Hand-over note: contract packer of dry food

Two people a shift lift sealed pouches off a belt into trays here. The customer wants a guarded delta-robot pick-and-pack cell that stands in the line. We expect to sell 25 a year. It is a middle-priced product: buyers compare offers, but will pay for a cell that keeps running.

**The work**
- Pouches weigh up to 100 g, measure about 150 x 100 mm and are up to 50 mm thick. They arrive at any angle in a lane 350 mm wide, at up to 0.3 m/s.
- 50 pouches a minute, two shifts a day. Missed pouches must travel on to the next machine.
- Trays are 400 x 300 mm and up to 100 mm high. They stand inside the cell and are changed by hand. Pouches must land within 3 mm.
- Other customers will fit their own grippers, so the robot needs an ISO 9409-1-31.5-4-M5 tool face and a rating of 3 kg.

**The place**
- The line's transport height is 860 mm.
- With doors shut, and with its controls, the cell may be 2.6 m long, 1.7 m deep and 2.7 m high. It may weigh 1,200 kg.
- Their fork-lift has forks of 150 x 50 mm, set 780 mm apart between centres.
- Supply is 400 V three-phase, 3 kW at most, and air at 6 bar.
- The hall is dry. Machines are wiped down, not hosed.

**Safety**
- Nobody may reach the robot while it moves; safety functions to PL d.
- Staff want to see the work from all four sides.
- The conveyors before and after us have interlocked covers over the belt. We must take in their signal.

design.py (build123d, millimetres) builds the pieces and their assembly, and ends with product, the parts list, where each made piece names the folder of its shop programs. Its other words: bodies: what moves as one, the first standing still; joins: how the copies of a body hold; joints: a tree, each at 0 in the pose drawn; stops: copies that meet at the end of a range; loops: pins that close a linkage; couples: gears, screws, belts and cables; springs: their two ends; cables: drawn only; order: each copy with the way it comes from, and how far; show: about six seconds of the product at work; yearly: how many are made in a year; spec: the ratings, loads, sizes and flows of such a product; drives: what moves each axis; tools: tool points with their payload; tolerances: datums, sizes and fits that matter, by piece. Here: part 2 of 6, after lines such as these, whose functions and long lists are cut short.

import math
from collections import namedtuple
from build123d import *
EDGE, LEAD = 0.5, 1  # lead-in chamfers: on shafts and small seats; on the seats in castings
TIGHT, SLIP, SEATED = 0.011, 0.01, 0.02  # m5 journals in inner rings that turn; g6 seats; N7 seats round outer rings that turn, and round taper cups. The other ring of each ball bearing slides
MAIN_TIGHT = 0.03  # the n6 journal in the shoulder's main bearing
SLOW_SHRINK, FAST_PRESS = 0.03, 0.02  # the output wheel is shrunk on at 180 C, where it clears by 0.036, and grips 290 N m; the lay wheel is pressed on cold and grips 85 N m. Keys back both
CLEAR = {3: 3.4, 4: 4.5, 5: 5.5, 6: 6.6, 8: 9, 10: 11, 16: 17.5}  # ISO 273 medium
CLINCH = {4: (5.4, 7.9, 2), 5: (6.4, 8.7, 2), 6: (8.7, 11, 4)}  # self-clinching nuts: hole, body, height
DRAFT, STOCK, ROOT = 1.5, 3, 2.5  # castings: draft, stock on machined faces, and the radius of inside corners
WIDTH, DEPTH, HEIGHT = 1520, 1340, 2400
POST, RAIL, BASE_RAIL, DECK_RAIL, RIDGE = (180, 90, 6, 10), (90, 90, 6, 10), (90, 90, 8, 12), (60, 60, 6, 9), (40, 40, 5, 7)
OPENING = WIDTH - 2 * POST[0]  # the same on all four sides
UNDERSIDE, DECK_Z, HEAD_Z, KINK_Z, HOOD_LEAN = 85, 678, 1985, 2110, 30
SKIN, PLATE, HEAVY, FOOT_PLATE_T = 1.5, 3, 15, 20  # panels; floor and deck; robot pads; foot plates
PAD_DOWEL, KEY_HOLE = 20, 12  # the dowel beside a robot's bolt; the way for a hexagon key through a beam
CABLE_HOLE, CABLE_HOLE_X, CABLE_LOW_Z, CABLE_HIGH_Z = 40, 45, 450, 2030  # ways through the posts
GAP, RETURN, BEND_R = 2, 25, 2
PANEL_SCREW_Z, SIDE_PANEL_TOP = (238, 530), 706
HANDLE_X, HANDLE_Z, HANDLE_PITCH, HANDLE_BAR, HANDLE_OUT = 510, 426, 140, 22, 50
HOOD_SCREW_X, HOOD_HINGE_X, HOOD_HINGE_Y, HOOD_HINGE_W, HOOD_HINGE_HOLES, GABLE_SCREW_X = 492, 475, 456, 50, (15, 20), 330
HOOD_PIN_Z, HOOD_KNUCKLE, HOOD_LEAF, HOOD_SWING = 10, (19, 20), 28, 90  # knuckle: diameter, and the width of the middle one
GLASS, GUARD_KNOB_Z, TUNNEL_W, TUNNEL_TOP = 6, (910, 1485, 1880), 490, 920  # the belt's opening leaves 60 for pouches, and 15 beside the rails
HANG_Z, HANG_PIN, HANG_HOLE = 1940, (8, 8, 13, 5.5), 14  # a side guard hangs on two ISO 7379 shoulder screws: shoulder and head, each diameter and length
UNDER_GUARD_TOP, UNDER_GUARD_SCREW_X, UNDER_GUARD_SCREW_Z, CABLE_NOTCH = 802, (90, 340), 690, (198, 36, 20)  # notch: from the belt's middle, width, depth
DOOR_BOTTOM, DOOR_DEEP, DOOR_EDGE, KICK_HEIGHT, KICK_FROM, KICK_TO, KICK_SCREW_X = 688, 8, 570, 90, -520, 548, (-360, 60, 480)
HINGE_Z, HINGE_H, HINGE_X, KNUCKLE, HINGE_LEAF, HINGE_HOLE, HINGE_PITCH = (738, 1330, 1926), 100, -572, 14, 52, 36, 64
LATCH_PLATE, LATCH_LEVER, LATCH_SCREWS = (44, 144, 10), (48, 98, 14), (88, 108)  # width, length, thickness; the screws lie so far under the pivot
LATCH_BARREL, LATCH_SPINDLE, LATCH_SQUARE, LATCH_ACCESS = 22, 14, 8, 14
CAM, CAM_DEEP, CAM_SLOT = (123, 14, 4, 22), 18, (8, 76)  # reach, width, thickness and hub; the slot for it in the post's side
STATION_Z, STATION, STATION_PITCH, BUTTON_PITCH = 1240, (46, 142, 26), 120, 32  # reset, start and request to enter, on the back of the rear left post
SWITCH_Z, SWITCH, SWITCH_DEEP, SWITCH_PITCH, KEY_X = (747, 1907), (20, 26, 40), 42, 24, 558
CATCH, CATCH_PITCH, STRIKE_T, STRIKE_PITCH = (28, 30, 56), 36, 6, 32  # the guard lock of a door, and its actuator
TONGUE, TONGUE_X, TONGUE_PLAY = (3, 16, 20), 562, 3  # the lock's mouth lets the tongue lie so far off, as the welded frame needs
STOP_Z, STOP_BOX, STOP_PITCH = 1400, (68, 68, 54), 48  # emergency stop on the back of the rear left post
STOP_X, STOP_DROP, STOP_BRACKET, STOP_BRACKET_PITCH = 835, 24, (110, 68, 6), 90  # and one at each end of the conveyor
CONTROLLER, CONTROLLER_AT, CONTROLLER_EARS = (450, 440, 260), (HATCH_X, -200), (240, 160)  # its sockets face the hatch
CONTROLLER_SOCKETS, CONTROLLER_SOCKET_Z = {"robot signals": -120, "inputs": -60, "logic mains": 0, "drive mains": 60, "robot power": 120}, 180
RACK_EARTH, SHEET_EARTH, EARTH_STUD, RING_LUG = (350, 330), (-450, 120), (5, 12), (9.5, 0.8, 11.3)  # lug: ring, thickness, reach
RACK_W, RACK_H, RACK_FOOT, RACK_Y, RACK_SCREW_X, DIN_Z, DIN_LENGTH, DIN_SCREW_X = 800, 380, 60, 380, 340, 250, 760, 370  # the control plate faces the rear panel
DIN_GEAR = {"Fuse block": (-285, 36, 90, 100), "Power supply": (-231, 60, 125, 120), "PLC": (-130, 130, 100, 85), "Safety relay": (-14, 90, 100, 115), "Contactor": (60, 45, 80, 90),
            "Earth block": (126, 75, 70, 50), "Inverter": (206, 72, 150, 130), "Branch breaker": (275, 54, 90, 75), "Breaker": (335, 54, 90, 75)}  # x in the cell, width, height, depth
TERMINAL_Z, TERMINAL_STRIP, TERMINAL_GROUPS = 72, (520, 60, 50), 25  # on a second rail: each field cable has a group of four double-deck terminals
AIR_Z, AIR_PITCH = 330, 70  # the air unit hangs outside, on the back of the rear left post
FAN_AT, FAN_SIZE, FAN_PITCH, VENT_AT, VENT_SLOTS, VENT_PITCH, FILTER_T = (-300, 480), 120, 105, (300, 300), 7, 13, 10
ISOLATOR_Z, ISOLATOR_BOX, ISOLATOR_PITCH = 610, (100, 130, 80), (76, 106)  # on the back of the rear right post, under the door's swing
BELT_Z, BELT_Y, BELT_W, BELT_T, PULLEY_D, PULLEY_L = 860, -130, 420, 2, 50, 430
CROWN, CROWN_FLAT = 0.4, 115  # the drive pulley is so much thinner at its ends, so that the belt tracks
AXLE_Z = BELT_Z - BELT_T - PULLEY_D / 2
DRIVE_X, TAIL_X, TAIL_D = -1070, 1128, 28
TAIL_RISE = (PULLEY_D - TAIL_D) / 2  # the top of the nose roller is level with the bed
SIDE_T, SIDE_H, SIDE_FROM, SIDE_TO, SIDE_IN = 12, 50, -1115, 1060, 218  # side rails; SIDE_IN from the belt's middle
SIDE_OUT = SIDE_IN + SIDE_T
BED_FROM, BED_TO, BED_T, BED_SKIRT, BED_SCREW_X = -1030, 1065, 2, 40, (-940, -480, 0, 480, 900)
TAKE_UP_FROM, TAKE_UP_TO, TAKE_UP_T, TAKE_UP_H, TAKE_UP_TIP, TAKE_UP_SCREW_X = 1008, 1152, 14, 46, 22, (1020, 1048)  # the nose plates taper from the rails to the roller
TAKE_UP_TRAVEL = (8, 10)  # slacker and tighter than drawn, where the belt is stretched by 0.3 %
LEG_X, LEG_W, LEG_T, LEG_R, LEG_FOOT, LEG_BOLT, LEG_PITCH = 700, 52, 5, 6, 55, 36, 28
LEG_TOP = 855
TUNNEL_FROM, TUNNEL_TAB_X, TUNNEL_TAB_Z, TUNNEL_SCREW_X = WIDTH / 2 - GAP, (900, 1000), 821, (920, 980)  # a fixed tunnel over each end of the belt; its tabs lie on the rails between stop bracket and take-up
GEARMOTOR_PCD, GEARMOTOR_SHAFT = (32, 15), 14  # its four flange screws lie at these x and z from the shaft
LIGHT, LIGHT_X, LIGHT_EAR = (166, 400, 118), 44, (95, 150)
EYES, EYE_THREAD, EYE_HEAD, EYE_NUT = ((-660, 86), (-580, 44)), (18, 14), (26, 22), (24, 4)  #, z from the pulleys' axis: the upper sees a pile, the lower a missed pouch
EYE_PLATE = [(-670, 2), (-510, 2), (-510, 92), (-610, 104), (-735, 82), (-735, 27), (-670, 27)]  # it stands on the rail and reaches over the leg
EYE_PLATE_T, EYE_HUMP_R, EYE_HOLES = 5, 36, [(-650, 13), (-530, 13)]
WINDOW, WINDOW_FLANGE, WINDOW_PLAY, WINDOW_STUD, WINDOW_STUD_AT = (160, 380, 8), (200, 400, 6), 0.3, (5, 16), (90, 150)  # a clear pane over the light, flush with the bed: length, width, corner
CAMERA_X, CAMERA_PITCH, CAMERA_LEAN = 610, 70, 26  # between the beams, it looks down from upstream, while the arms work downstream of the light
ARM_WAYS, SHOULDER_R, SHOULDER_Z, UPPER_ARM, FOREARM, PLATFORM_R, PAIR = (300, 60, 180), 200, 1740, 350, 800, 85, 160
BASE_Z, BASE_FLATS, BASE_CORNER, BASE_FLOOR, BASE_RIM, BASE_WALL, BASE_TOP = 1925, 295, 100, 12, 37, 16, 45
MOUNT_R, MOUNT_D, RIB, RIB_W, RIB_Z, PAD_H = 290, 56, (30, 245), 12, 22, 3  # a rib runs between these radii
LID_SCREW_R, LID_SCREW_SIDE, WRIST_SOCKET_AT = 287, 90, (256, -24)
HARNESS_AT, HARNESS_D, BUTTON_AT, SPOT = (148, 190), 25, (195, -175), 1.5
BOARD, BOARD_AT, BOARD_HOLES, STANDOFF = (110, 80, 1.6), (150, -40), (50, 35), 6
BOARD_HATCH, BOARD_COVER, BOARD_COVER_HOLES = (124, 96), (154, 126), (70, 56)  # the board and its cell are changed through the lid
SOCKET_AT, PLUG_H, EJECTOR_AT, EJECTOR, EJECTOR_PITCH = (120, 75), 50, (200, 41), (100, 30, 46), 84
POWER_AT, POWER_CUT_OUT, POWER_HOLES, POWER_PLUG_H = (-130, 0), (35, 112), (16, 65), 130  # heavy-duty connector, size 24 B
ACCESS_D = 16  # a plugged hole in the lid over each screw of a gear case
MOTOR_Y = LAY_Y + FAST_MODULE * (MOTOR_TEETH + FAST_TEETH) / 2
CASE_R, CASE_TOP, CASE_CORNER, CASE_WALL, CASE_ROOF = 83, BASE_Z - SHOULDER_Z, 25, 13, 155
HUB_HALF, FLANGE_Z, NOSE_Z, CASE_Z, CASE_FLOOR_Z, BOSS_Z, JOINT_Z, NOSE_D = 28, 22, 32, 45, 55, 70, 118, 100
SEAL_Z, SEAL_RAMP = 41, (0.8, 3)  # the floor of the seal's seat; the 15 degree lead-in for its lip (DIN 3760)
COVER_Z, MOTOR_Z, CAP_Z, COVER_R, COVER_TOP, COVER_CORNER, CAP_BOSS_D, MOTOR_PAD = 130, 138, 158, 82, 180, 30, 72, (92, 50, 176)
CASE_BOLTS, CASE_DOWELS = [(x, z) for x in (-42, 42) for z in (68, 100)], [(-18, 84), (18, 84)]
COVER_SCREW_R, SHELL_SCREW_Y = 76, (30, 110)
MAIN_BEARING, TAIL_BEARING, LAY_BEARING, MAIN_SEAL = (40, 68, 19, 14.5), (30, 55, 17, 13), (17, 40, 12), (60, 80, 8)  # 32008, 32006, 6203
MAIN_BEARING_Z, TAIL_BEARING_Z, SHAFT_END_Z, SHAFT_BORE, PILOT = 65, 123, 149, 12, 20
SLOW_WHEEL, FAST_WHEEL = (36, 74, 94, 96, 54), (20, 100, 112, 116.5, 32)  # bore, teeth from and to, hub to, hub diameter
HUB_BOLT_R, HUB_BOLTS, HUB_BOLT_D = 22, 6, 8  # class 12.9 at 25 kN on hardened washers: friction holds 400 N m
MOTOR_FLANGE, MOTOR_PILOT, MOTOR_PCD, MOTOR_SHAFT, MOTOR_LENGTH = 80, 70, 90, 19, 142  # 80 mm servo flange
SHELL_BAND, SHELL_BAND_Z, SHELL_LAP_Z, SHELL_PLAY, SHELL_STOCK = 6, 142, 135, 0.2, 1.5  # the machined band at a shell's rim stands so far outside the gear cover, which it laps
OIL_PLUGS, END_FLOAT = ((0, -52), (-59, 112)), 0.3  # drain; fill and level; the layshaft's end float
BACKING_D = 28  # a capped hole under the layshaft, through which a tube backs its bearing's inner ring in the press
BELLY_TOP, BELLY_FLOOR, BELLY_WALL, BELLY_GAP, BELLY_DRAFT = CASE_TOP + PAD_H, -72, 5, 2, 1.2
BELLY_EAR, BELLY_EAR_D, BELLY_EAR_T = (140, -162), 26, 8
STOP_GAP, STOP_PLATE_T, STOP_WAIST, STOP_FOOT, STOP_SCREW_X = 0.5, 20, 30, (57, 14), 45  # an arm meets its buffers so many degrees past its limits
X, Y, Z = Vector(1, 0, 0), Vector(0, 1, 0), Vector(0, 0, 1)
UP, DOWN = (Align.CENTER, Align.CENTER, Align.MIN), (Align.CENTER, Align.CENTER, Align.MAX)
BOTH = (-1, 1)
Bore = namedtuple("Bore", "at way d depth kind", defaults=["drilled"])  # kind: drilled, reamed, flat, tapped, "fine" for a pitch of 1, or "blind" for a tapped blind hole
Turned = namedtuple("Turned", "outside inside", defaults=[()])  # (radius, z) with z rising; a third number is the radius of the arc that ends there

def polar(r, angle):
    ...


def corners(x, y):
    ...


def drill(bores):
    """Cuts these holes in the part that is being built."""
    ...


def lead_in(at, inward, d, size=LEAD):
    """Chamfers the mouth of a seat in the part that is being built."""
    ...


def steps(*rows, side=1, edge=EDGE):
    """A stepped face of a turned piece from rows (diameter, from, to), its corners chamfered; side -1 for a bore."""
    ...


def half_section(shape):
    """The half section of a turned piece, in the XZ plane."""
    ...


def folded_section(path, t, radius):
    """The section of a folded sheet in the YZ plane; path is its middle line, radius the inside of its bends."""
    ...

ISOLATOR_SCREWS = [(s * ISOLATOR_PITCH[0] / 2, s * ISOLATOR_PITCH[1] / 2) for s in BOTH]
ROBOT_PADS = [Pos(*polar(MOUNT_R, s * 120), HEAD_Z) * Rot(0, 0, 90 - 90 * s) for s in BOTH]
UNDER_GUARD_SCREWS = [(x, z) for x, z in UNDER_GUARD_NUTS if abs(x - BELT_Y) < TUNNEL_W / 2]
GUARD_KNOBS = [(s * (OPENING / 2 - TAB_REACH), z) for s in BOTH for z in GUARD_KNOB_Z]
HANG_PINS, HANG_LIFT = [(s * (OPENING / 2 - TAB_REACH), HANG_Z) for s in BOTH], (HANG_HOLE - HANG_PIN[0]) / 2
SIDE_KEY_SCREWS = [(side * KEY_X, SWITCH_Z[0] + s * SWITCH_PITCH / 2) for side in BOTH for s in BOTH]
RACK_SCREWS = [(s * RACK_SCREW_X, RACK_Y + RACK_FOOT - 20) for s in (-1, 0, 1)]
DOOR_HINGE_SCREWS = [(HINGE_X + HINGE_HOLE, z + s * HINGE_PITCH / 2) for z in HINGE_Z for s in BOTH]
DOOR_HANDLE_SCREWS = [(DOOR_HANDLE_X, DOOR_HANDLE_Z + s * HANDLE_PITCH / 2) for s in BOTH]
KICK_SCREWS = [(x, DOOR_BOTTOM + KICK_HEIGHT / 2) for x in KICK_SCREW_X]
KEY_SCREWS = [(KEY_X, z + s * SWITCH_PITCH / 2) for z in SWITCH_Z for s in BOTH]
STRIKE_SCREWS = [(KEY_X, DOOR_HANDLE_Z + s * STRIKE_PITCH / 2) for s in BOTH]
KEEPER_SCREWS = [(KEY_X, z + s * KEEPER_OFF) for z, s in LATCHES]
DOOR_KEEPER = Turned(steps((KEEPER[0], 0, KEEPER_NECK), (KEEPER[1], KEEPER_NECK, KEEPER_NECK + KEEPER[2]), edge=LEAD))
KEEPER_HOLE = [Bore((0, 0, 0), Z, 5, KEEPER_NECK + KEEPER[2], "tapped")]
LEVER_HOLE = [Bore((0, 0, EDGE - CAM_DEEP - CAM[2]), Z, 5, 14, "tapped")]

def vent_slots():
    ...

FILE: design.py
def make_side_guard():
    """Clear polycarbonate with the conveyor's tunnel, drawn flat: y is the height above the floor."""
    with BuildPart() as guard:
        with BuildSketch() as outline:
            with Locations((0, (HEAD_Z + SIDE_PANEL_TOP) / 2)):
                Rectangle(OPENING - 8, HEAD_Z - SIDE_PANEL_TOP - 8)
            with Locations((BELT_Y, SIDE_PANEL_TOP)):
                Rectangle(TUNNEL_W, 2 * (TUNNEL_TOP - SIDE_PANEL_TOP), mode=Mode.SUBTRACT)
            fillet(outline.vertices(), 10)
            for d, holes in ((8, GUARD_KNOBS), (CLEAR[4], SIDE_KEY_SCREWS), (HANG_HOLE, [(x, z - HANG_LIFT) for x, z in HANG_PINS])):
                with Locations(*holes):
                    Circle(d / 2, mode=Mode.SUBTRACT)
        extrude(amount=GLASS)
    return guard.part


def make_under_guard():
    """Clear polycarbonate that shuts the opening under the conveyor, drawn flat like the side guard"""
    with BuildPart() as guard:
        with BuildSketch() as outline:
            with Locations((BELT_Y, (UNDER_GUARD_TOP + DECK_Z) / 2)):
                Rectangle(TUNNEL_W - 2 * GAP, UNDER_GUARD_TOP - DECK_Z)
            with Locations((BELT_Y - CABLE_NOTCH[0], UNDER_GUARD_TOP)):
                Rectangle(CABLE_NOTCH[1], 2 * CABLE_NOTCH[2], mode=Mode.SUBTRACT)
            fillet(outline.vertices(), 6)
            with Locations(*UNDER_GUARD_SCREWS):
                Circle(CLEAR[6] / 2, mode=Mode.SUBTRACT)
        extrude(amount=GLASS)
    return guard.part


def make_hanging_pin():
    shoulder, length, head, height = HANG_PIN
    with BuildPart() as pin:
        revolve(half_section(Turned([*shank(6, 11), (shoulder / 2, 0), (shoulder / 2, length), *steps((head, length, length + height))])), Axis.Z)
        extrude(hexagon(4, length + height), amount=-3.3, mode=Mode.SUBTRACT)
    return pin.part


def door_pane(keepers):
    """Clear polycarbonate, drawn flat: y is the height above the floor."""
    with BuildPart() as door:
        with BuildSketch():
            with Locations((0, (HEAD_Z - 5 + DOOR_BOTTOM) / 2)):
                RectangleRounded(2 * DOOR_EDGE, HEAD_Z - 5 - DOOR_BOTTOM, 4)
            for size, screws in ((6, DOOR_HINGE_SCREWS + DOOR_HANDLE_SCREWS), (5, KICK_SCREWS + keepers), (4, KEY_SCREWS + STRIKE_SCREWS)):
                with Locations(*screws):
                    Circle(CLEAR[size] / 2, mode=Mode.SUBTRACT)
        extrude(amount=GLASS)
    return door.part


def make_door():
    return door_pane(KEEPER_SCREWS)


def make_rear_door():
    return door_pane([])


def make_door_rail():
    """The stainless strip along the door's lower edge."""
    with BuildPart() as strip:
        with BuildSketch():
            with Locations(((KICK_FROM + KICK_TO) / 2, DOOR_BOTTOM + KICK_HEIGHT / 2)):
                RectangleRounded(KICK_TO - KICK_FROM, KICK_HEIGHT, 4)
            with Locations(*KICK_SCREWS):
                Circle(CLEAR[5] / 2, mode=Mode.SUBTRACT)
        extrude(amount=PLATE)
    return strip.part


def make_door_hinge_fixed():
    """Its pin is the z axis; the leaf lies on the post's side."""
    post_x = -OPENING / 2 - HINGE_X
    with BuildPart() as hinge:
        with Locations((post_x + PLATE / 2, HINGE_LEAF / 2 + 5, 0)):
            Box(PLATE, HINGE_LEAF + 10, HINGE_H)
        Cylinder(KNUCKLE / 2, HINGE_H)
        Cylinder(KNUCKLE / 2 + 2, HINGE_H * 0.4 + 0.2, mode=Mode.SUBTRACT)
        Cylinder(3, HINGE_H)
        drill([Bore((post_x, HINGE_HOLE, s * HINGE_PITCH / 2), X, CLEAR[6], PLATE) for s in BOTH])
    return hinge.part


def make_door_hinge_moving():
    with BuildPart() as hinge:
        with Locations((HINGE_LEAF / 2 - 1, DOOR_DEEP - PLATE / 2, 0)):
            Box(HINGE_LEAF - 2, PLATE, HINGE_H)
        Cylinder(KNUCKLE / 2 + 2, HINGE_H, mode=Mode.SUBTRACT)
        with Locations((KNUCKLE / 2, DOOR_DEEP - PLATE / 2, 0)):
            Box(KNUCKLE, PLATE, HINGE_H * 0.4)
        Cylinder(KNUCKLE / 2, HINGE_H * 0.4)
        Cylinder(3.05, HINGE_H, mode=Mode.SUBTRACT)
        drill([Bore((HINGE_HOLE, DOOR_DEEP, s * HINGE_PITCH / 2), -Y, CLEAR[6], PLATE) for s in BOTH])
    return hinge.part


def make_hood_hinge_fixed():
    """The half of a torque hinge that lies on the roof, toward +y; the noses on its knuckles stop the open hood."""
    d, middle = HOOD_KNUCKLE
    with BuildPart() as hinge:
        with BuildSketch(Plane.YZ):
            Rectangle(HOOD_LEAF, PLATE, align=Align.MIN)
            with Locations((0, HOOD_PIN_Z)):
                Circle(d / 2)
                Rectangle(HOOD_PIN_Z - PLATE, HOOD_PIN_Z + GAP, align=(Align.MAX, Align.MIN))
        extrude(amount=HOOD_HINGE_W / 2, both=True)
        with Locations((0, 0, HOOD_PIN_Z)):
            Box(middle + 0.2, d + 1, 2 * d, mode=Mode.SUBTRACT)
            Cylinder(4, HOOD_HINGE_W, rotation=(0, 90, 0))
        drill([Bore((s * HOOD_HINGE_HOLES[0], HOOD_HINGE_HOLES[1], 0), Z, CLEAR[5], PLATE) for s in BOTH])
    return hinge.part


def make_hood_hinge_moving():
    d, middle = HOOD_KNUCKLE
    with BuildPart() as hinge:
        with BuildSketch():
            Rectangle(middle, HOOD_LEAF, align=(Align.CENTER, Align.MAX))
            with Locations((0, -HOOD_PIN_Z)):
                Rectangle(HOOD_HINGE_W, HOOD_LEAF - HOOD_PIN_Z, align=(Align.CENTER, Align.MAX))
        extrude(amount=PLATE)
        with Locations((0, 0, HOOD_PIN_Z)):
            Cylinder(d / 2, middle, rotation=(0, 90, 0))
            Cylinder(4.05, middle, rotation=(0, 90, 0), mode=Mode.SUBTRACT)
        drill([Bore((s * HOOD_HINGE_HOLES[0], -HOOD_HINGE_HOLES[1], 0), Z, CLEAR[5], PLATE) for s in BOTH])
    return hinge.part


def make_handle():
    """A bow handle that stands on z = 0, its two M6 inserts along y."""
    with BuildPart() as handle:
        with BuildLine():
            FilletPolyline((0, -HANDLE_PITCH / 2, 0), *[(0, s * HANDLE_PITCH / 2, HANDLE_OUT - HANDLE_BAR / 2) for s in BOTH], (0, HANDLE_PITCH / 2, 0), radius=18)
        with BuildSketch():
            with Locations((0, -HANDLE_PITCH / 2)):
                RectangleRounded(HANDLE_BAR, HANDLE_BAR - 2, 7)
        sweep()
        drill([Bore((0, s * HANDLE_PITCH / 2, 0), Z, 6, 14) for s in BOTH])
    return handle.part


def make_button_station():
    with BuildPart() as station:
        add(block(STATION, [Bore((0, s * STATION_PITCH / 2, z), Z, d, STATION[2]) for s in BOTH for d, z in ((CLEAR[5], 0), (10, 10))], 6))
        with Locations(*[(0, k * BUTTON_PITCH, STATION[2]) for k in (-1, 0, 1)]):
            Cylinder(14, 4, align=UP)
            Cylinder(11, 8, align=UP)
    return station.part


def make_latch_plate():
    """The fixed part of a swing latch: it lies on z = 0 and hangs toward -y, and its barrel goes through the post's wall."""
    width, length, t = LATCH_PLATE
    with BuildPart() as plate:
        with BuildSketch() as outline:
            Rectangle(width, length - width / 2, align=(Align.CENTER, Align.MAX))
            fillet(outline.vertices().group_by(Axis.Y)[0], 4)
            Circle(width / 2)
        extrude(amount=t)
        chamfer(plate.faces().sort_by(Axis.Z)[-1].edges(), 2)
        Cylinder(LATCH_BARREL / 2, CAM_DEEP - 0.1, align=DOWN)
        drill([Bore((0, 0, t), -Z, LATCH_SPINDLE + 0.1, t + CAM_DEEP), *[Bore((0, -down, z), Z, d, t) for down in LATCH_SCREWS for d, z in ((CLEAR[5], 0), (10, t / 2))]])
    return plate.part


def make_latch_lever():
    """Its spindle ends in the square for the cam."""
    width, length, t = LATCH_LEVER
    with BuildPart() as lever:
        with BuildSketch(Plane.XY.offset(LATCH_PLATE[2] + 0.1)) as outline:
            Rectangle(width, length - width / 2, align=(Align.CENTER, Align.MAX))
            fillet(outline.vertices().group_by(Axis.Y)[0], 12)
            Circle(width / 2)
        extrude(amount=t)
        fillet(lever.faces().sort_by(Axis.Z)[-1].edges(), 9)
        with Locations((0, 0, -CAM_DEEP)):
            Cylinder(LATCH_SPINDLE / 2, CAM_DEEP + LATCH_PLATE[2] + 1, align=UP)
            Box(LATCH_SQUARE, LATCH_SQUARE, CAM[2] - EDGE, align=DOWN)
        drill(LEVER_HOLE)
    return lever.part


def make_latch_cam():
    """It points along x"""
    reach, width, t, hub = CAM
    with BuildPart() as cam:
        with BuildSketch():
            SlotCenterPoint(((reach - width / 2) / 2, 0), (0, 0), width)
            Circle(hub / 2)
            Rectangle(LATCH_SQUARE + 0.2, LATCH_SQUARE + 0.2, mode=Mode.SUBTRACT)
        extrude(amount=t)
    return cam.part


def make_keeper():
    """A mushroom on the back of the door; the cam swings in between its head and the pane"""
    with BuildPart() as keeper:
        revolve(half_section(DOOR_KEEPER), Axis.Z)
        drill(KEEPER_HOLE)
    return keeper.part


def block(size, holes, corner=2):
    """The housing of a small bought unit, standing on z = 0."""
    with BuildPart() as housing:
        with BuildSketch():
            RectangleRounded(size[0], size[1], corner)
        extrude(amount=size[2])
        drill(holes)
    return housing.part


def make_door_switch():
    return block(SWITCH[1:] + SWITCH[:1], [Bore((0, s * SWITCH_PITCH / 2, 0), Z, CLEAR[4], SWITCH[0]) for s in BOTH])


def make_switch_key():
    return block((SWITCH[0], SWITCH[2], 12), [Bore((0, s * SWITCH_PITCH / 2, 0), Z, 4, 9) for s in BOTH], 6)


def make_door_catch():
    """A guard lock, its mouth toward -x. The sprung bolt in it, which a solenoid draws once the robot stands, is left out"""
    with BuildPart() as catch:
        add(block(CATCH[1:] + CATCH[:1], [Bore((0, s * CATCH_PITCH / 2, z), Z, d, CATCH[0]) for s in BOTH for d, z in ((CLEAR[4], 0), (8, SWITCH[0]))]))
        with Locations((-CATCH[1] / 2, 0, OPENING / 2 - TONGUE_X)):
            Box(TONGUE[2] + 2, TONGUE[1] + 2 * TONGUE_PLAY, TONGUE[0] + 2 * TONGUE_PLAY, align=(Align.MIN, Align.CENTER, Align.CENTER), mode=Mode.SUBTRACT)
    return catch.part


def make_door_strike():
    """The lock's actuator: a plate on the pane, and a tongue with an eye for the bolt."""
    with BuildPart() as strike:
        add(block((20, CATCH[2] - 10, STRIKE_T), [Bore((0, s * STRIKE_PITCH / 2, 0), Z, 4, STRIKE_T) for s in BOTH]))
        with BuildSketch(Plane.YZ.offset(TONGUE_X - KEY_X - TONGUE[0] / 2)) as tongue:
            with Locations((0, STRIKE_T + TONGUE[2] / 2)):
                Rectangle(*TONGUE[1:])
                chamfer(tongue.vertices().group_by(Axis.Y)[-1], 3)
                Circle(4, mode=Mode.SUBTRACT)
        extrude(amount=TONGUE[0])
    return strike.part


def make_guard_knob():
    with BuildPart() as knob:
        revolve(half_section(Turned([(3, -14), (3, 0), (8, 0), (8, 9), (14, 13), (14, 21), (11, 24)])), Axis.Z)
    return knob.part


# ---------------------------------------------------------------- Controls

RACK_PATH = [(-RACK_FOOT, PLATE / 2), (PLATE / 2, PLATE / 2), (PLATE / 2, RACK_H)]
DIN_SCREWS = [(s * DIN_SCREW_X, z) for z in (DIN_Z, TERMINAL_Z) for s in BOTH]
RACK_HOLES = [Bore((x, 0, z), Y, d, PLATE) for d, holes in ((CLINCH[5][0], DIN_SCREWS), (EARTH_STUD[0], [RACK_EARTH])) for x, z in holes]
DIN_RAIL = [(-17.5, 6.5), (-13.5, 6.5), (-13.5, 0), (13.5, 0), (13.5, 6.5), (17.5, 6.5), (17.5, 7.5), (12.5, 7.5), (12.5, 1), (-12.5, 1), (-12.5, 7.5), (-17.5, 7.5)]  # EN 60715 TH35
DIN_CATCH = [(17.5, 24), (17.5, 6.5), (16.9, 6.5), (16.9, 6), (18.2, 3), (18.9, 3), (18.9, 24)]  # it snaps behind the rail's lip


def make_control_plate():
    with BuildPart() as plate:
        extrude(folded_section(RACK_PATH, PLATE, PLATE), amount=RACK_W / 2, both=True)
        drill(RACK_HOLES + [Bore((x, RACK_Y - y, 0), Z, CLEAR[6], PLATE) for x, y in RACK_SCREWS])
    return plate.part


def make_din_rail():
    with BuildPart() as din:
        with BuildSketch(Plane.YZ):
            Polygon(*DIN_RAIL, align=None)
        extrude(amount=DIN_LENGTH / 2, both=True)
        drill([Bore((s * DIN_SCREW_X, 0, 0), Z, CLEAR[5], 1) for s in BOTH])
    return din.part


def din_unit(name):
    """A unit that clips on the DIN rail, with a terminal step above and below."""
    width, height, depth = TERMINAL_STRIP if name == "Terminal strip" else DIN_GEAR[name][1:]
    with BuildPart() as unit:
        with Locations((0, 0, 7.5)):
            Box(width, height, depth - 25, align=UP)
            Box(width, height - 36, depth, align=UP)
            with Locations(*[(0, s * 18.25) for s in BOTH]):
                Box(width, 6, 16, align=UP, mode=Mode.SUBTRACT)
        with BuildSketch(Plane.YZ):
            Polygon(*DIN_CATCH, align=None)
            mirror(about=Plane.YZ)
        extrude(amount=12, both=True)
    return unit.part


def make_controller():
    with BuildPart() as controller:
        add(block(CONTROLLER, [], 8))
        Box(2 * CONTROLLER_EARS[0] + 24, 2 * CONTROLLER_EARS[1] + 40, PLATE, align=UP)
        with Locations(*[(x, -CONTROLLER[1] / 2, CONTROLLER_SOCKET_Z) for x in CONTROLLER_SOCKETS.values()]):
            Box(44, 40, 100)
        drill([Bore((x, y, 0), Z, CLEAR[6], PLATE) for x, y in corners(*CONTROLLER_EARS)])
    return controller.part


def make_air_unit():
    """On its bracket at z = 0, the bowl toward -y; the plant's air comes in at +x, and the outlet and the lead leave its back."""
    with BuildPart() as unit:
        Box(AIR_PITCH + 20, 30, PLATE, align=UP)
        Box(50, 50, 56, align=UP)
        with Locations((0, -10, 30)):
            Cylinder(19, 150, rotation=(90, 0, 0))  # knob and bowl
            Cylinder(4, 100, rotation=(90, 0, 0), align=UP)  # drain
        Cylinder(20, 68, align=UP)  # gauge
        with Locations((0, 16, 36)):
            Cylinder(7, 60, rotation=(0, -90, 0), align=UP)  # the dump valve's silencer
        drill([Bore((s * AIR_PITCH / 2, 0, 0), Z, CLEAR[5], PLATE) for s in BOTH])
    return unit.part


def make_fan():
    with BuildPart() as fan:
        add(block((FAN_SIZE, FAN_SIZE, 38), [Bore((x, y, 0), Z, 4, 12) for x, y in corners(FAN_PITCH / 2, FAN_PITCH / 2)], 6))
        Cylinder(57, 38, align=UP, mode=Mode.SUBTRACT)
        with Locations((0, 0, 4)):
            Cylinder(24, 32, align=UP)
        with Locations((0, 0, 20)):
            with PolarLocations(40, 7):
                Box(38, 34, 1.5, rotation=(35, 0, 0))
    return fan.part


def make_filter():
    """A louvred grille; the mat inside it is left out."""
    with BuildPart() as grille:
        add(block((FAN_SIZE, FAN_SIZE, FILTER_T), [Bore((x, y, 0), Z, CLEAR[4], FILTER_T) for x, y in corners(FAN_PITCH / 2, FAN_PITCH / 2)], 6))
        extrude(vent_slots(), amount=FILTER_T, mode=Mode.SUBTRACT)
    return grille.part


def make_isolator():
    """In its own box, which stands on z = 0; the plant's cable comes in from below."""
    with BuildPart() as isolator:
        add(block(ISOLATOR_BOX, [Bore((x, y, z), Z, d, ISOLATOR_BOX[2]) for x, y in ISOLATOR_SCREWS for d, z in ((CLEAR[4], 0), (8, SWITCH[0]))], 6))
        with Locations((0, 0, ISOLATOR_BOX[2])):
            Cylinder(26, 10, align=UP)
            Box(12, 56, 26, align=UP)
        with Locations((0, -ISOLATOR_BOX[1] / 2, ISOLATOR_BOX[2] / 2)):
            Cylinder(12, 22, rotation=(90, 0, 0), align=UP)
    return isolator.part


def make_stop_station():
    with BuildPart() as station:
        add(block(STOP_BOX, [Bore((s * STOP_PITCH / 2, s * STOP_PITCH / 2, z), Z, d, STOP_BOX[2]) for s in BOTH for d, z in ((CLEAR[4], 0), (8, SWITCH[0]))], 6))
        revolve(half_section(Turned([(14, STOP_BOX[2]), (14, STOP_BOX[2] + 18), (20, STOP_BOX[2] + 20), (20, STOP_BOX[2] + 28), (12, STOP_BOX[2] + 32)])), Axis.Z)
    return station.part


def make_ring_lug():
    ring, t, reach = RING_LUG
    with BuildPart() as lug:
        with BuildSketch():
            Circle(ring / 2)
            Rectangle(reach - 4, 3.4, align=(Align.MIN, Align.CENTER))
            Circle(5.3 / 2, mode=Mode.SUBTRACT)
        extrude(amount=t)
        with BuildSketch(Plane.YZ.offset(reach)):
            with Locations((0, 2)):
                Circle(2)
        extrude(amount=-4.8)
    return lug.part


def make_grommet():
    """For a post's wall, which lies under z = 0."""
    wall, flange = POST[2], CABLE_HOLE + 8
    with BuildPart() as grommet:
        revolve(half_section(Turned(steps((flange, -wall - 2.2, -wall), (CABLE_HOLE, -wall, 0), (flange, 0, 2.2), edge=0), steps((CABLE_HOLE - 8, -wall - 2.2, 2.2), side=-1))), Axis.Z)
    return grommet.part


def make_gland():
    """M20 x 1.5, its thread toward -z."""
    with BuildPart() as gland:
        with BuildSketch():
            RegularPolygon(12, 6, major_radius=False)
        extrude(amount=5)
        revolve(half_section(Turned([(10, -9), (10, 5), (11.5, 5), (11.5, 18), (9, 22)])), Axis.Z)
        Cylinder(7.5, 60, mode=Mode.SUBTRACT)
    return gland.part


# ---------------------------------------------------------------- Conveyor: z from the drive pulley's axis, y from the belt's middle

DRIVE_BEARING, TAIL_PULLEY_BEARING, TAIL_BORE, TAIL_AXLE_D = (15, 32, 9), (12, 24, 6), 22, 20  # 6002 and 6901; the tail axle bows as far as its roller
TAIL_ROWS, TAIL_SHOULDER = 2, (14, 2)  # bearings in each end of the roller; the step behind their inner rings: diameter, length
SIDE_TAPS = [*[(x, 0, 6) for x in BED_SCREW_X + TAKE_UP_SCREW_X], *[(side * LEG_X + s * LEG_PITCH / 2, 0, 6) for side in BOTH for s in BOTH],
             *[(x, z, 5) for x, z in EYE_HOLES], *[(side * STOP_X + s * STOP_BRACKET_PITCH / 2, 0, 5) for side in BOTH for s in BOTH],
             *[(DRIVE_X + x, z, 6) for x, z in corners(*GEARMOTOR_PCD)], *[(s * x, 0, 5) for x in TUNNEL_SCREW_X for s in BOTH]]
SIDE_RAIL_HOLES = [Bore((x, y, SIDE_T), -Z, d, SIDE_T, "tapped") for x, y, d in SIDE_TAPS]
SHAFT_HOLE, RAIL_SEAT_D, PULLEY_SEAT_D = DRIVE_BEARING[1] - 8, DRIVE_BEARING[1], TAIL_PULLEY_BEARING[1] - SEATED
BED_PATH = [(-SIDE_IN + BED_T / 2, PULLEY_D / 2 - BED_SKIRT), *[(s * (SIDE_IN - BED_T / 2), (PULLEY_D - BED_T) / 2) for s in BOTH], (SIDE_IN - BED_T / 2, PULLEY_D / 2 - BED_SKIRT)]
BED_STUD_HOLES = [Bore((LIGHT_X + x, y, PULLEY_D / 2), -Z, WINDOW_STUD[0], BED_T) for x, y in corners(*WINDOW_STUD_AT)]
LEG_PATH = [(LEG_T / 2, LEG_TOP - DECK_Z), (LEG_T / 2, LEG_T / 2), (LEG_FOOT, LEG_T / 2)]
TUNNEL_PATH = [(s * (SIDE_OUT + SKIN / 2), z - AXLE_Z) for s, z in ((-1, TUNNEL_TAB_Z), (-1, TUNNEL_TOP + SKIN / 2), (1, TUNNEL_TOP + SKIN / 2), (1, TUNNEL_TAB_Z))]
TAKE_UP_SLOT = (TAIL_X + (TAKE_UP_TRAVEL[1] - TAKE_UP_TRAVEL[0]) / 2, sum(TAKE_UP_TRAVEL), TAIL_PULLEY_BEARING[0] + 0.2)  # middle, travel, width
TAKE_UP_HOLES = [Bore((x, 0, TAKE_UP_T), -Z, CLEAR[6], TAKE_UP_T) for x in TAKE_UP_SCREW_X]
JACK_HOLE = [Bore((TAKE_UP_TO, TAIL_RISE, TAKE_UP_T / 2), -X, CLEAR[6], TAKE_UP_TO - TAIL_X - TAKE_UP_TRAVEL[1])]
AXLE_END = SIDE_OUT + TAKE_UP_T + 2
DRIVE_END, DRIVE_KEY, DRIVE_KEY_Z = SIDE_OUT + 96, (5, 5, 40, 3), SIDE_OUT + 66
DRIVE_END_HOLE = [Bore((0, 0, DRIVE_END), -Z, 5, 15, "blind")]
DRIVE_STEPS = steps((DRIVE_BEARING[0] + TIGHT, -SIDE_OUT + 1, -SIDE_IN), (20, -SIDE_IN, -PULLEY_L / 2), (PULLEY_D - CROWN, -PULLEY_L / 2, PULLEY_L / 2), (20, PULLEY_L / 2, SIDE_IN),
                    (DRIVE_BEARING[0] + TIGHT, SIDE_IN, SIDE_OUT), (GEARMOTOR_SHAFT - SLIP, SIDE_OUT, DRIVE_END))
DRIVE_PULLEY = Turned(sorted([*DRIVE_STEPS, *[(PULLEY_D / 2, s * CROWN_FLAT) for s in BOTH]], key=lambda corner: corner[1]))
TAIL_SEAT = PULLEY_L / 2 - TAIL_ROWS * TAIL_PULLEY_BEARING[2]
TAIL_BODY = TAIL_SEAT - TAIL_SHOULDER[1]
TAIL_PULLEY = Turned(steps((TAIL_D, -PULLEY_L / 2, PULLEY_L / 2)), steps((PULLEY_SEAT_D, -PULLEY_L / 2, -TAIL_SEAT), (TAIL_BORE, -TAIL_SEAT, TAIL_SEAT), (PULLEY_SEAT_D, TAIL_SEAT, PULLEY_L / 2), side=-1))
TAIL_JOURNAL, TAIL_END_D = TAIL_PULLEY_BEARING[0] - SLIP, TAIL_PULLEY_BEARING[0] - 0.05
TAIL_HALF = [(TAIL_AXLE_D / 2, TAIL_BODY - EDGE), (TAIL_AXLE_D / 2 - EDGE, TAIL_BODY), (TAIL_SHOULDER[0] / 2, TAIL_BODY), (TAIL_SHOULDER[0] / 2, TAIL_SEAT - EDGE), (TAIL_SHOULDER[0] / 2 - 0.2, TAIL_SEAT),
             (TAIL_JOURNAL / 2, TAIL_SEAT), (TAIL_JOURNAL / 2, PULLEY_L / 2), (TAIL_END_D / 2, SIDE_IN), (TAIL_END_D / 2, AXLE_END - EDGE), (TAIL_END_D / 2 - EDGE, AXLE_END)]
TAIL_AXLE = Turned([*[(r, -z) for r, z in reversed(TAIL_HALF)], *TAIL_HALF])
TAIL_AXLE_HOLES = [Bore((TAIL_PULLEY_BEARING[0] / 2, 0, s * (SIDE_OUT + TAKE_UP_T / 2)), -X, 6, TAIL_PULLEY_BEARING[0], "tapped") for s in BOTH]
STOP_SCREWS = [(s * STOP_PITCH / 2, s * STOP_PITCH / 2) for s in BOTH]

STOP_BRACKET_HOLES = [Bore((x, y - STOP_DROP, STOP_BRACKET[2]), -Z, 4, STOP_BRACKET[2], "tapped") for x, y in STOP_SCREWS]


def key_seat(key, d, z):
    """The outline of a key, lying on the floor of its seat at +x."""
    with BuildSketch(Plane.YZ.offset(d / 2 - key[3])) as seat:
        with Locations((0, z)):
            SlotOverall(key[2], key[0], rotation=90)
    return seat.sketch


def make_side_rail():
    """Drawn flat; z = 0 is its inner face."""
    with BuildPart() as side:
        with Locations(((SIDE_FROM + SIDE_TO) / 2, 0, 0)):
            Box(SIDE_TO - SIDE_FROM, SIDE_H, SIDE_T, align=UP)
        drill([Bore((DRIVE_X, 0, 0), Z, RAIL_SEAT_D, DRIVE_BEARING[2]), Bore((DRIVE_X, 0, 0), Z, SHAFT_HOLE, SIDE_T), *SIDE_RAIL_HOLES])
        lead_in((DRIVE_X, 0, 0), Z, RAIL_SEAT_D, EDGE)
    return side.part


def make_slider_bed():
    with BuildPart() as bed:
        extrude(Pos(BED_FROM, 0, 0) * folded_section(BED_PATH, BED_T, BEND_R), amount=BED_TO - BED_FROM, dir=X)
        with BuildSketch():
            with Locations((LIGHT_X, 0)):
                RectangleRounded(*WINDOW)
        extrude(amount=PULLEY_D, mode=Mode.SUBTRACT)
        drill([Bore((x, s * SIDE_IN, 0), -s * Y, CLEAR[6], BED_T) for x in BED_SCREW_X for s in BOTH] + BED_STUD_HOLES)
    return bed.part


def window_field():
    """The part of the pane that stands in the bed's cut-out."""
    with BuildSketch() as field:
        RectangleRounded(WINDOW[0] - 2 * WINDOW_PLAY, WINDOW[1] - 2 * WINDOW_PLAY, WINDOW[2])
    return field.sketch


def make_bed_window():
    """Clear polycarbonate; its flange lies under the bed, at z = 0"""
    with BuildPart() as window:
        with BuildSketch():
            RectangleRounded(*WINDOW_FLANGE)
            with Locations(*corners(*WINDOW_STUD_AT)):
                Circle(CLEAR[6] / 2, mode=Mode.SUBTRACT)
        extrude(amount=BED_T - GLASS)
        extrude(window_field(), amount=BED_T)
    return window.part


def make_conveyor_leg():
    with BuildPart() as leg:
        extrude(folded_section(LEG_PATH, LEG_T, LEG_R), amount=LEG_W / 2, both=True)
        drill([Bore((s * LEG_PITCH / 2, y, z), way, CLEAR[6], LEG_T) for s in BOTH for y, z, way in ((0, AXLE_Z - DECK_Z, Y), (LEG_BOLT, 0, Z))])
    return leg.part


def make_take_up_block():
    with BuildPart() as take_up:
        with BuildSketch() as outline:
            top = TAKE_UP_H / 2
            Polygon((TAKE_UP_FROM, -top), (SIDE_TO, -top), (TAKE_UP_TO, top - TAKE_UP_TIP), (TAKE_UP_TO, top), (TAKE_UP_FROM, top), align=None)
            fillet(outline.vertices(), 6)
            with Locations((TAKE_UP_SLOT[0], TAIL_RISE)):
                SlotCenterToCenter(*TAKE_UP_SLOT[1:], mode=Mode.SUBTRACT)
        extrude(amount=TAKE_UP_T)
        drill(TAKE_UP_HOLES + JACK_HOLE)
    return take_up.part


def make_drive_pulley():
    with BuildPart() as pulley:
        revolve(half_section(DRIVE_PULLEY), Axis.Z)
        extrude(key_seat(DRIVE_KEY, GEARMOTOR_SHAFT, DRIVE_KEY_Z), amount=DRIVE_KEY[1], mode=Mode.SUBTRACT)
        drill(DRIVE_END_HOLE)
    return pulley.part


def make_tail_pulley():
    with BuildPart() as pulley:
        revolve(half_section(TAIL_PULLEY), Axis.Z)
    return pulley.part


def make_tail_axle():
    with BuildPart() as axle:
        revolve(half_section(TAIL_AXLE), Axis.Z)
        drill(TAIL_AXLE_HOLES)
    return axle.part


def wrapped(circles):
    """The outline of a band drawn tight round these circles (centre, radius), which follow each other counterclockwise."""
    spans = []
    for (a, ra), (b, rb) in zip(circles, circles[1:] + circles[:1]):
        run = Vector(b) - Vector(a)
        out = math.degrees(math.atan2(run.Y, run.X) - math.acos((ra - rb) / run.length))
        spans.append((Vector(a) + Vector(polar(ra, out)), Vector(b) + Vector(polar(rb, out)), out))
    with BuildSketch() as outline:
        with BuildLine():
            for (centre, r), before, (start, end, out) in zip(circles, spans[-1:] + spans, spans):
                CenterArc(centre, r, before[2], (out - before[2]) % 360)
                Line(start, end)
        make_face()
    return outline.sketch


def make_belt():
    loop = lambda out: wrapped([((DRIVE_X, 0), PULLEY_D / 2 + out), ((TAIL_X, TAIL_RISE), TAIL_D / 2 + out)])
    with BuildPart() as belt:
        with BuildSketch(Plane.XZ):
            add(loop(BELT_T))
            add(loop(0), mode=Mode.SUBTRACT)
        extrude(amount=BELT_W / 2, both=True)
    return belt.part


def make_gearmotor_case():
    """Its flange lies on z = 0, the hollow shaft is the z axis, and the motor hangs toward -y."""
    with BuildPart() as case:
        add(block((2 * GEARMOTOR_PCD[0] + 20, SIDE_H, 8), [Bore((x, y, 0), Z, CLEAR[6], 8) for x, y in corners(*GEARMOTOR_PCD)], 6))
        Cylinder(24, 36, align=UP)
        with BuildSketch(Plane.XZ.offset(-28)):
            with Locations((0, 78)):
                RectangleRounded(98, 90, 14)
        extrude(amount=70)
        with BuildSketch(Plane.XZ.offset(36)):
            with Locations((0, 78)):
                RectangleRounded(92, 86, 30)
        extrude(amount=112)
        fillet(case.faces().sort_by(Axis.Y)[0].edges(), 12)
        with Locations((30, -90, 20)):
            Box(70, 70, 44)  # terminal box
        Cylinder(12.6, 140, align=UP, mode=Mode.SUBTRACT)
    return case.part


def make_gearmotor_shaft():
    with BuildPart() as shaft:
        end = DRIVE_END - SIDE_OUT
        revolve(half_section(Turned(steps((25, 20, end + 4)), steps((GEARMOTOR_SHAFT, 20, end), (CLEAR[5], end, end + 4), side=-1))), Axis.Z)
        with Locations((GEARMOTOR_SHAFT / 2, 0, end)):
            Box(4.6, DRIVE_KEY[0], end, align=DOWN, mode=Mode.SUBTRACT)
    return shaft.part


def make_backlight():
    with BuildPart() as light:
        add(block(LIGHT, [], 6))
        Box(2 * LIGHT_EAR[0] + 20, 2 * LIGHT_EAR[1] + 20, PLATE, align=UP)
        drill([Bore((x, y, 0), Z, CLEAR[5], PLATE) for x, y in corners(*LIGHT_EAR)])
    return light.part


def make_eye_bracket():
    with BuildPart() as bracket:
        with BuildSketch() as outline:
            Polygon(*EYE_PLATE, align=None)
            fillet(outline.vertices(), 4)
            with Locations(EYES[0]):
                Circle(EYE_HUMP_R)
            for d, holes in ((CLEAR[5], EYE_HOLES), (EYE_THREAD[0] + 0.5, EYES)):
                with Locations(*holes):
                    Circle(d / 2, mode=Mode.SUBTRACT)
        extrude(amount=EYE_PLATE_T)
    return bracket.part


def make_photocell():
    """Its head stands on z = 0, and its threaded nose looks toward -z."""
    with BuildPart() as cell:
        revolve(half_section(Turned([*shank(*EYE_THREAD), (EYE_HEAD[0] / 2, 0), (EYE_HEAD[0] / 2, EYE_HEAD[1] - 5), (EYE_HEAD[0] / 2 - 5, EYE_HEAD[1])])), Axis.Z)
    return cell.part


def make_stop_bracket():
    with BuildPart() as bracket:
        with BuildSketch():
            with Locations((0, -STOP_DROP)):
                RectangleRounded(*STOP_BRACKET[:2], 6)
            with Locations(*[(s * STOP_BRACKET_PITCH / 2, 0) for s in BOTH]):
                Circle(CLEAR[5] / 2, mode=Mode.SUBTRACT)
        extrude(amount=STOP_BRACKET[2])
        drill(STOP_BRACKET_HOLES)
    return bracket.part


def tunnel(end):
    """From the side guard to the end of the belt, toward +x; only its two tabs reach down the rails."""
    with BuildPart() as cover:
        extrude(Pos(TUNNEL_FROM, 0, 0) * folded_section(TUNNEL_PATH, SKIN, BEND_R), amount=end - TUNNEL_FROM, dir=X)
        for x, side in zip(TUNNEL_TAB_X, (Align.MAX, Align.MIN)):
            with Locations((x, 0, SIDE_H / 2 + 1)):
                Box(WIDTH, TUNNEL_W, SIDE_H, align=(side, Align.CENTER, Align.MAX), mode=Mode.SUBTRACT)
        drill([Bore((x, s * SIDE_OUT, 0), s * Y, CLEAR[5], SKIN) for x in TUNNEL_SCREW_X for s in BOTH])
    return cover.part


def make_inlet_tunnel():
    return tunnel(TAIL_X + TAIL_D / 2 + BELT_T)


def make_outlet_tunnel():
    return tunnel(PULLEY_D / 2 + BELT_T - DRIVE_X)


def make_camera():
    """On its foot plate at z = 0, the lens toward -y"""
    with BuildPart() as camera:
        add(block((CAMERA_PITCH + 16, 30, PLATE), [Bore((s * CAMERA_PITCH / 2, 0, 0), Z, CLEAR[5], PLATE) for s in BOTH]))
        Box(48, 70, 48, align=UP)
        with Locations((0, -35, 26)):
            Cylinder(17, 42, rotation=(90, 0, 0), align=UP)
    return camera.part


# ---------------------------------------------------------------- Robot base: x points along an arm


def around(points):
    """The same places at each of the three arms."""
    return [tuple(Vector(p).rotate(Axis.Z, a))[:2] for a in (0, 120, 240) for p in points]


MOUNTS = around([polar(MOUNT_R, 60)])
CASE_BOLT_PLACES = around([(SHOULDER_R - x, z) for x, z in CASE_BOLTS])
CASE_DOWEL_PLACES = around([(SHOULDER_R - x, z) for x, z in CASE_DOWELS])
STOP_BOLT_PLACES = around([(SHOULDER_R + s * STOP_SCREW_X, 0) for s in BOTH])
BELLY_SCREWS = around([BELLY_EAR])
MOUNT_DOWELS = [tuple((pad * Pos(PAD_DOWEL, 0, 0)).position.rotate(Axis.Z, -ARM_WAYS[2]))[:2] for pad in ROBOT_PADS]
LID_SCREWS = [tuple(Vector(LID_SCREW_R, s * LID_SCREW_SIDE).rotate(Axis.Z, a))[:2] for a in range(30, 360, 60) for s in BOTH]
BOARD_SCREWS = [(BOARD_AT[0] + x, BOARD_AT[1] + y) for x, y in corners(*BOARD_HOLES)]
SPOT_Z = BASE_FLOOR - SPOT
BASE_SPOTS = [Bore((x, y, BASE_FLOOR), -Z, d, SPOT, "flat") for d, places in ((20, CASE_BOLT_PLACES), (12, BOARD_SCREWS), (28, [BUTTON_AT])) for x, y in places]
MOUNT_DRAINS = [Bore((x, y, 0), Z, CLEAR[6], BASE_TOP) for x, y in MOUNTS]
BASE_TOP_HOLES = [*[Bore((x, y, BASE_TOP), -Z, 16, 30, "blind") for x, y in MOUNTS], *[Bore((x, y, BASE_RIM), -Z, 5, 10, "blind") for x, y in LID_SCREWS],
                  *[Bore((x, y, SPOT_Z), -Z, 3, SPOT_Z, "tapped") for x, y in BOARD_SCREWS],
                  *[Bore((x, y, BASE_TOP), -Z, 6, 10, "reamed") for x, y in MOUNT_DOWELS]]
BASE_UNDER_HOLES = [*[Bore((x, y, 0), Z, CLEAR[10], BASE_FLOOR) for x, y in CASE_BOLT_PLACES], *[Bore((x, y, 0), Z, 6, BASE_FLOOR, "reamed") for x, y in CASE_DOWEL_PLACES],
                    *[Bore((x, y, 0), Z, HARNESS_D, BASE_FLOOR) for x, y in around([HARNESS_AT])], Bore((*BUTTON_AT, 0), Z, 16.5, BASE_FLOOR),
                    *[Bore((x, y, 0), Z, 8, BASE_FLOOR, "tapped") for x, y in STOP_BOLT_PLACES], *[Bore((x, y, PAD_H), Z, 8, BASE_FLOOR - PAD_H, "tapped") for x, y in BELLY_SCREWS]]
EJECTOR_SCREWS = [(EJECTOR_AT[0] + s * EJECTOR_PITCH / 2, EJECTOR_AT[1]) for s in BOTH]
BOARD_COVER_SCREWS = [(BOARD_AT[0] + x, BOARD_AT[1] + y) for x, y in corners(*BOARD_COVER_HOLES)]
POWER_SCREWS = [(POWER_AT[0] + x, POWER_AT[1] + y) for x, y in corners(*POWER_HOLES)]
LID_NUTS = EJECTOR_SCREWS + BOARD_COVER_SCREWS + POWER_SCREWS
LID_HOLES = [Bore((x, y, PLATE), -Z, CLINCH[4][0], PLATE) for x, y in LID_NUTS]


def base_outline(inset, z):
    with BuildSketch(Plane.XY.offset(z)) as outline:
        RegularPolygon(BASE_FLATS - inset, 6, major_radius=False)
        fillet(outline.vertices(), BASE_CORNER - inset)
    return outline.sketch


def base_pads(z):
    """The faces that the gear cases and the arm stops are bolted to."""
    with BuildSketch(Plane.XY.offset(z)) as pads:
        with Locations(*[Rot(0, 0, a) * Pos(SHOULDER_R, (CASE_Z + JOINT_Z) / 2) for a in (0, 120, 240)]):
            RectangleRounded(2 * CASE_BOLTS[-1][0] + 40, JOINT_Z - CASE_Z, 10)
        with PolarLocations(SHOULDER_R, 3):
            RectangleRounded(2 * STOP_FOOT[0] + 10, STOP_PLATE_T + 10, 10)
    return pads.sketch


def base_casting(stock):
    """As cast, with this much stock on the pads, the rim and the bosses."""
    lean = math.tan(math.radians(DRAFT))
    with BuildPart() as base:
        extrude(base_outline(0, PAD_H), amount=BASE_RIM - PAD_H + stock, taper=DRAFT)
        extrude(base_pads(PAD_H), amount=-PAD_H - stock, taper=DRAFT)
        fillet([edge for wire in base.faces().filter_by(Plane.XY).sort_by(Axis.Z)[-2].inner_wires() for edge in wire.edges()], ROOT)
        with BuildSketch(Plane.XY.offset(BASE_FLOOR)) as tray:
            add(base_outline(BASE_WALL, 0))
            with Locations(*MOUNTS):
                Circle(MOUNT_D / 2 + 2, mode=Mode.SUBTRACT)
            fillet(tray.vertices(Select.LAST).filter_by(lambda v: math.hypot(v.X, v.Y) > MOUNT_R), 5)
        extrude(amount=BASE_RIM, taper=-DRAFT, mode=Mode.SUBTRACT)
        with Locations(*[(x, y, BASE_FLOOR) for x, y in MOUNTS]):
            Cone(MOUNT_D / 2, MOUNT_D / 2 - (BASE_TOP + stock - BASE_FLOOR) * lean, BASE_TOP + stock - BASE_FLOOR, align=UP)
        with BuildSketch(Plane.XY.offset(BASE_FLOOR)):
            with PolarLocations(sum(RIB) / 2, 3, start_angle=60):
                SlotOverall(RIB[1] - RIB[0], RIB_W)
        extrude(amount=RIB_Z - BASE_FLOOR, taper=DRAFT)
        fillet(base.faces().filter_by(Plane.XY).filter_by_position(Axis.Z, BASE_FLOOR - 1, BASE_FLOOR + 1).edges(), ROOT)
    return base.part


def make_robot_base():
    with BuildPart() as base:
        add(base_casting(0))
        drill([*BASE_SPOTS, *MOUNT_DRAINS, *BASE_TOP_HOLES, *BASE_UNDER_HOLES])
    return base.part


def make_base_lid():
    with BuildPart() as lid:
        with BuildSketch():
            add(base_outline(1, 0))
            for d, places in ((MOUNT_D + 4, MOUNTS), (CLEAR[5], LID_SCREWS), (20.5, [SOCKET_AT, WRIST_SOCKET_AT]), (ACCESS_D, CASE_BOLT_PLACES)):
                with Locations(*places):
                    Circle(d / 2, mode=Mode.SUBTRACT)
            with Locations(BOARD_AT):
                RectangleRounded(*BOARD_HATCH, 10, mode=Mode.SUBTRACT)
            with Locations(POWER_AT):
                RectangleRounded(*POWER_CUT_OUT, 3, mode=Mode.SUBTRACT)
        extrude(amount=PLATE)
        drill(LID_HOLES)
    return lid.part


def make_board_cover():
    with BuildPart() as cover:
        with BuildSketch():
            RectangleRounded(*BOARD_COVER, 6)
            with Locations(*corners(*BOARD_COVER_HOLES)):
                Circle(CLEAR[4] / 2, mode=Mode.SUBTRACT)
        extrude(amount=PLATE)
    return cover.part


def make_resolver_board():
    return block(BOARD, [Bore((x, y, 0), Z, 3.2, BOARD[2]) for x, y in corners(*BOARD_HOLES)], 3)


def make_standoff():
    with BuildPart() as standoff:
        with BuildSketch():
            RegularPolygon(2.75, 6, major_radius=False)
        extrude(amount=STANDOFF)
        Cylinder(1.5, 5, align=DOWN)
        drill([Bore((0, 0, STANDOFF), -Z, 3, 5)])
    return standoff.part


def make_brake_button():
    """Its bezel lies under z = 0; M16 x 1."""
    with BuildPart() as button:
        revolve(half_section(Turned([(6, -4), (6, -2), (10, -2), (10, 0), (8, 0), (8, 18), (6, 18), (6, 26)])), Axis.Z)
    return button.part


def make_harness_socket():
    """A panel socket, M20 x 1.5; the leads leave its back."""
    # Its keyed plug, which pulls off, is one solid with it
    with BuildPart() as socket:
        revolve(half_section(Turned([(10, -9), (10, 0), (13, 0), (13, 4), (11, 4), (11, 10), (14, 10), (14, 28), (11, 30), (11, PLUG_H)])), Axis.Z)
    return socket.part


def make_power_socket():
    """A bulkhead housing of size 24 B with 24 contacts; the leads leave its open underside."""
    # Its keyed hood, which unlatches and pulls off, is one solid with it
    width = POWER_CUT_OUT[0] + 8
    with BuildPart() as socket:
        add(block((width, 2 * POWER_HOLES[1] + 10, 4), [Bore((x, y, 0), Z, CLEAR[4], 4) for x, y in corners(*POWER_HOLES)], 4))
        add(block((width, POWER_CUT_OUT[1] + 8, POWER_PLUG_H - 25), [], 6))
        Cylinder(15, POWER_PLUG_H, align=UP)
        Box(*POWER_CUT_OUT, 12, align=UP, mode=Mode.SUBTRACT)
    return socket.part


def make_hole_plug():
    """Its head lies on z = 0, and its barb snaps behind the lid."""
    r = ACCESS_D / 2
    with BuildPart() as plug:
        revolve(half_section(Turned([(r - 0.4, -PLATE - 3), (r + 0.4, -PLATE - 0.4), (r + 0.4, -PLATE), (r, -PLATE), (r, 0), (r + 2, 0), (r + 2, 1.2)])), Axis.Z)
        drill([Bore((0, 0, 0), -Z, ACCESS_D - 2.4, PLATE + 3)])
    return plug.part


def make_ejector():
    with BuildPart() as ejector:
        add(block((*EJECTOR[:2], 6), [Bore((s * EJECTOR_PITCH / 2, 0, 0), Z, CLEAR[4], 6) for s in BOTH]))
        Box(EJECTOR_PITCH - 16, *EJECTOR[1:], align=UP)
        with Locations((0, 0, 30)):
            Cylinder(7, EJECTOR_PITCH - 10, rotation=(0, 90, 0))  # air in, vacuum out
    return ejector.part


# ---------------------------------------------------------------- Shoulder gearbox

COVER_SCREWS = [*[polar(COVER_SCREW_R, a) for a in (180, 225, 315, 360)], polar(COVER_SCREW_R, 270), *[(s * COVER_SCREW_R, y) for s in BOTH for y in (70, 140)], *[(s * 60, 168) for s in BOTH]]
COVER_DOWELS = [polar(COVER_SCREW_R, 203), (COVER_SCREW_R, 92)]
MOTOR_SCREWS = [(x, MOTOR_Y + y) for x, y in (polar(MOTOR_PCD / 2, a) for a in range(45, 360, 90))]
LAY_SEAT_Z = BOSS_Z - LAY_BEARING[2]
CASE_JOINT_HOLES = [*[Bore((x, y, JOINT_Z), -Z, 5, 12, "blind") for x, y in COVER_SCREWS], *[Bore((x, y, JOINT_Z), -Z, 6, 10, "reamed") for x, y in COVER_DOWELS]]
CASE_TOP_HOLES = [*[Bore((x, CASE_TOP, z), -Y, 10, 17, "blind") for x, z in CASE_BOLTS], *[Bore((x, CASE_TOP, z), -Y, 6, 10, "reamed") for x, z in CASE_DOWELS]]
CASE_TOOLING_HOLES = [Bore((s * 30, 166, JOINT_Z), -Z, CLEAR[6], JOINT_Z - CASE_Z) for s in BOTH]  # they hold it on the fixture plate
OIL_HOLES = [Bore((x, y, COVER_Z - SPOT), -Z, 10, COVER_Z - SPOT - JOINT_Z, "fine") for x, y in OIL_PLUGS]
CASE_SEATS = [(MAIN_SEAL[1], NOSE_Z, SEAL_Z), (MAIN_BEARING[1] - SEATED, SEAL_Z, MAIN_BEARING_Z), (MAIN_BEARING[1] - 7, MAIN_BEARING_Z, BOSS_Z)]
CASE_LAY_SEATS = [(LAY_BEARING[1] - 6, LAY_SEAT_Z - 2, LAY_SEAT_Z), (LAY_BEARING[1], LAY_SEAT_Z, BOSS_Z), (BACKING_D, CASE_Z, LAY_SEAT_Z - 2)]
COVER_SEATS = [(TAIL_BEARING[1] - 7, JOINT_Z, TAIL_BEARING_Z), (TAIL_BEARING[1] - SEATED, TAIL_BEARING_Z, CAP_Z)]
LAY_SHOULDER_Z = JOINT_Z + LAY_BEARING[2] + END_FLOAT
COVER_LAY_SEATS = [(LAY_BEARING[1], JOINT_Z, LAY_SHOULDER_Z), (LAY_BEARING[1] - 6, LAY_SHOULDER_Z, JOINT_Z + LAY_BEARING[2] + 2)]
COVER_MOTOR_SEATS = [(30, JOINT_Z, MOTOR_Z - 3.5), (MOTOR_PILOT, MOTOR_Z - 3.5, MOTOR_Z)]
COVER_BACK_HOLES = [*[Bore((x, y, COVER_Z + 1), -Z, d, SPOT + 1, "flat") for d, places in ((9, COVER_SCREWS), (18, OIL_PLUGS)) for x, y in places],
                    *[Bore((x, y, MOTOR_Z), -Z, 6, 12, "blind") for x, y in MOTOR_SCREWS]]
COVER_JOINT_HOLES = [*[Bore((x, y, JOINT_Z), Z, CLEAR[5], COVER_Z - JOINT_Z) for x, y in COVER_SCREWS], *[Bore((x, y, JOINT_Z), Z, 6, COVER_Z - JOINT_Z, "reamed") for x, y in COVER_DOWELS]]
SHELL_SCREW_Z = (JOINT_Z + COVER_Z) / 2
COVER_EDGE_HOLES = [Bore((s * COVER_R, y, SHELL_SCREW_Z), -s * X, 4, 9, "blind") for s in BOTH for y in SHELL_SCREW_Y]
SHELL_FROM = JOINT_Z + 0.5
SHELL_HOLES = [Bore(Vector(b.at) - SHELL_BAND * b.way, b.way, CLEAR[4], SHELL_BAND) for b in COVER_EDGE_HOLES]
BELLY_HOLES = [Bore((x, y, BELLY_TOP), -Z, CLEAR[8], BELLY_EAR_T) for x, y in BELLY_SCREWS]
HUB_SCREWS = [polar(HUB_BOLT_R, 360 * (k + 0.5) / HUB_BOLTS) for k in range(HUB_BOLTS)]
FLANGE_END = MAIN_BEARING_Z - MAIN_BEARING[2]
NUT_Z = TAIL_BEARING_Z + TAIL_BEARING[2]
OUTPUT_SHAFT = Turned([*steps((PILOT - 0.02, FLANGE_Z - 4, FLANGE_Z))[:2], (PILOT / 2 - 0.01, FLANGE_Z), (MAIN_SEAL[0] / 2 - SEAL_RAMP[0], FLANGE_Z), (MAIN_SEAL[0] / 2, FLANGE_Z + SEAL_RAMP[1]),
                       *steps((MAIN_SEAL[0], FLANGE_Z, FLANGE_END - 2), (MAIN_BEARING[0] + 9, FLANGE_END - 2, FLANGE_END), (MAIN_BEARING[0] + MAIN_TIGHT, FLANGE_END, SLOW_WHEEL[1]),
                              (SLOW_WHEEL[0] + SLOW_SHRINK, SLOW_WHEEL[1], SLOW_WHEEL[3] - 0.5), (TAIL_BEARING[0], SLOW_WHEEL[3] - 0.5, SHAFT_END_Z))[2:]])
SHAFT_LIGHTENING = Bore((0, 0, FLANGE_Z - 4), Z, SHAFT_BORE, 105)  # blind, to keep the oil in
OUTPUT_SHAFT_HOLES = [*[Bore((x, y, FLANGE_Z), Z, HUB_BOLT_D, 14.5, "blind") for x, y in HUB_SCREWS], Bore((HUB_BOLT_R, 0, FLANGE_Z), Z, 6, 10, "reamed")]
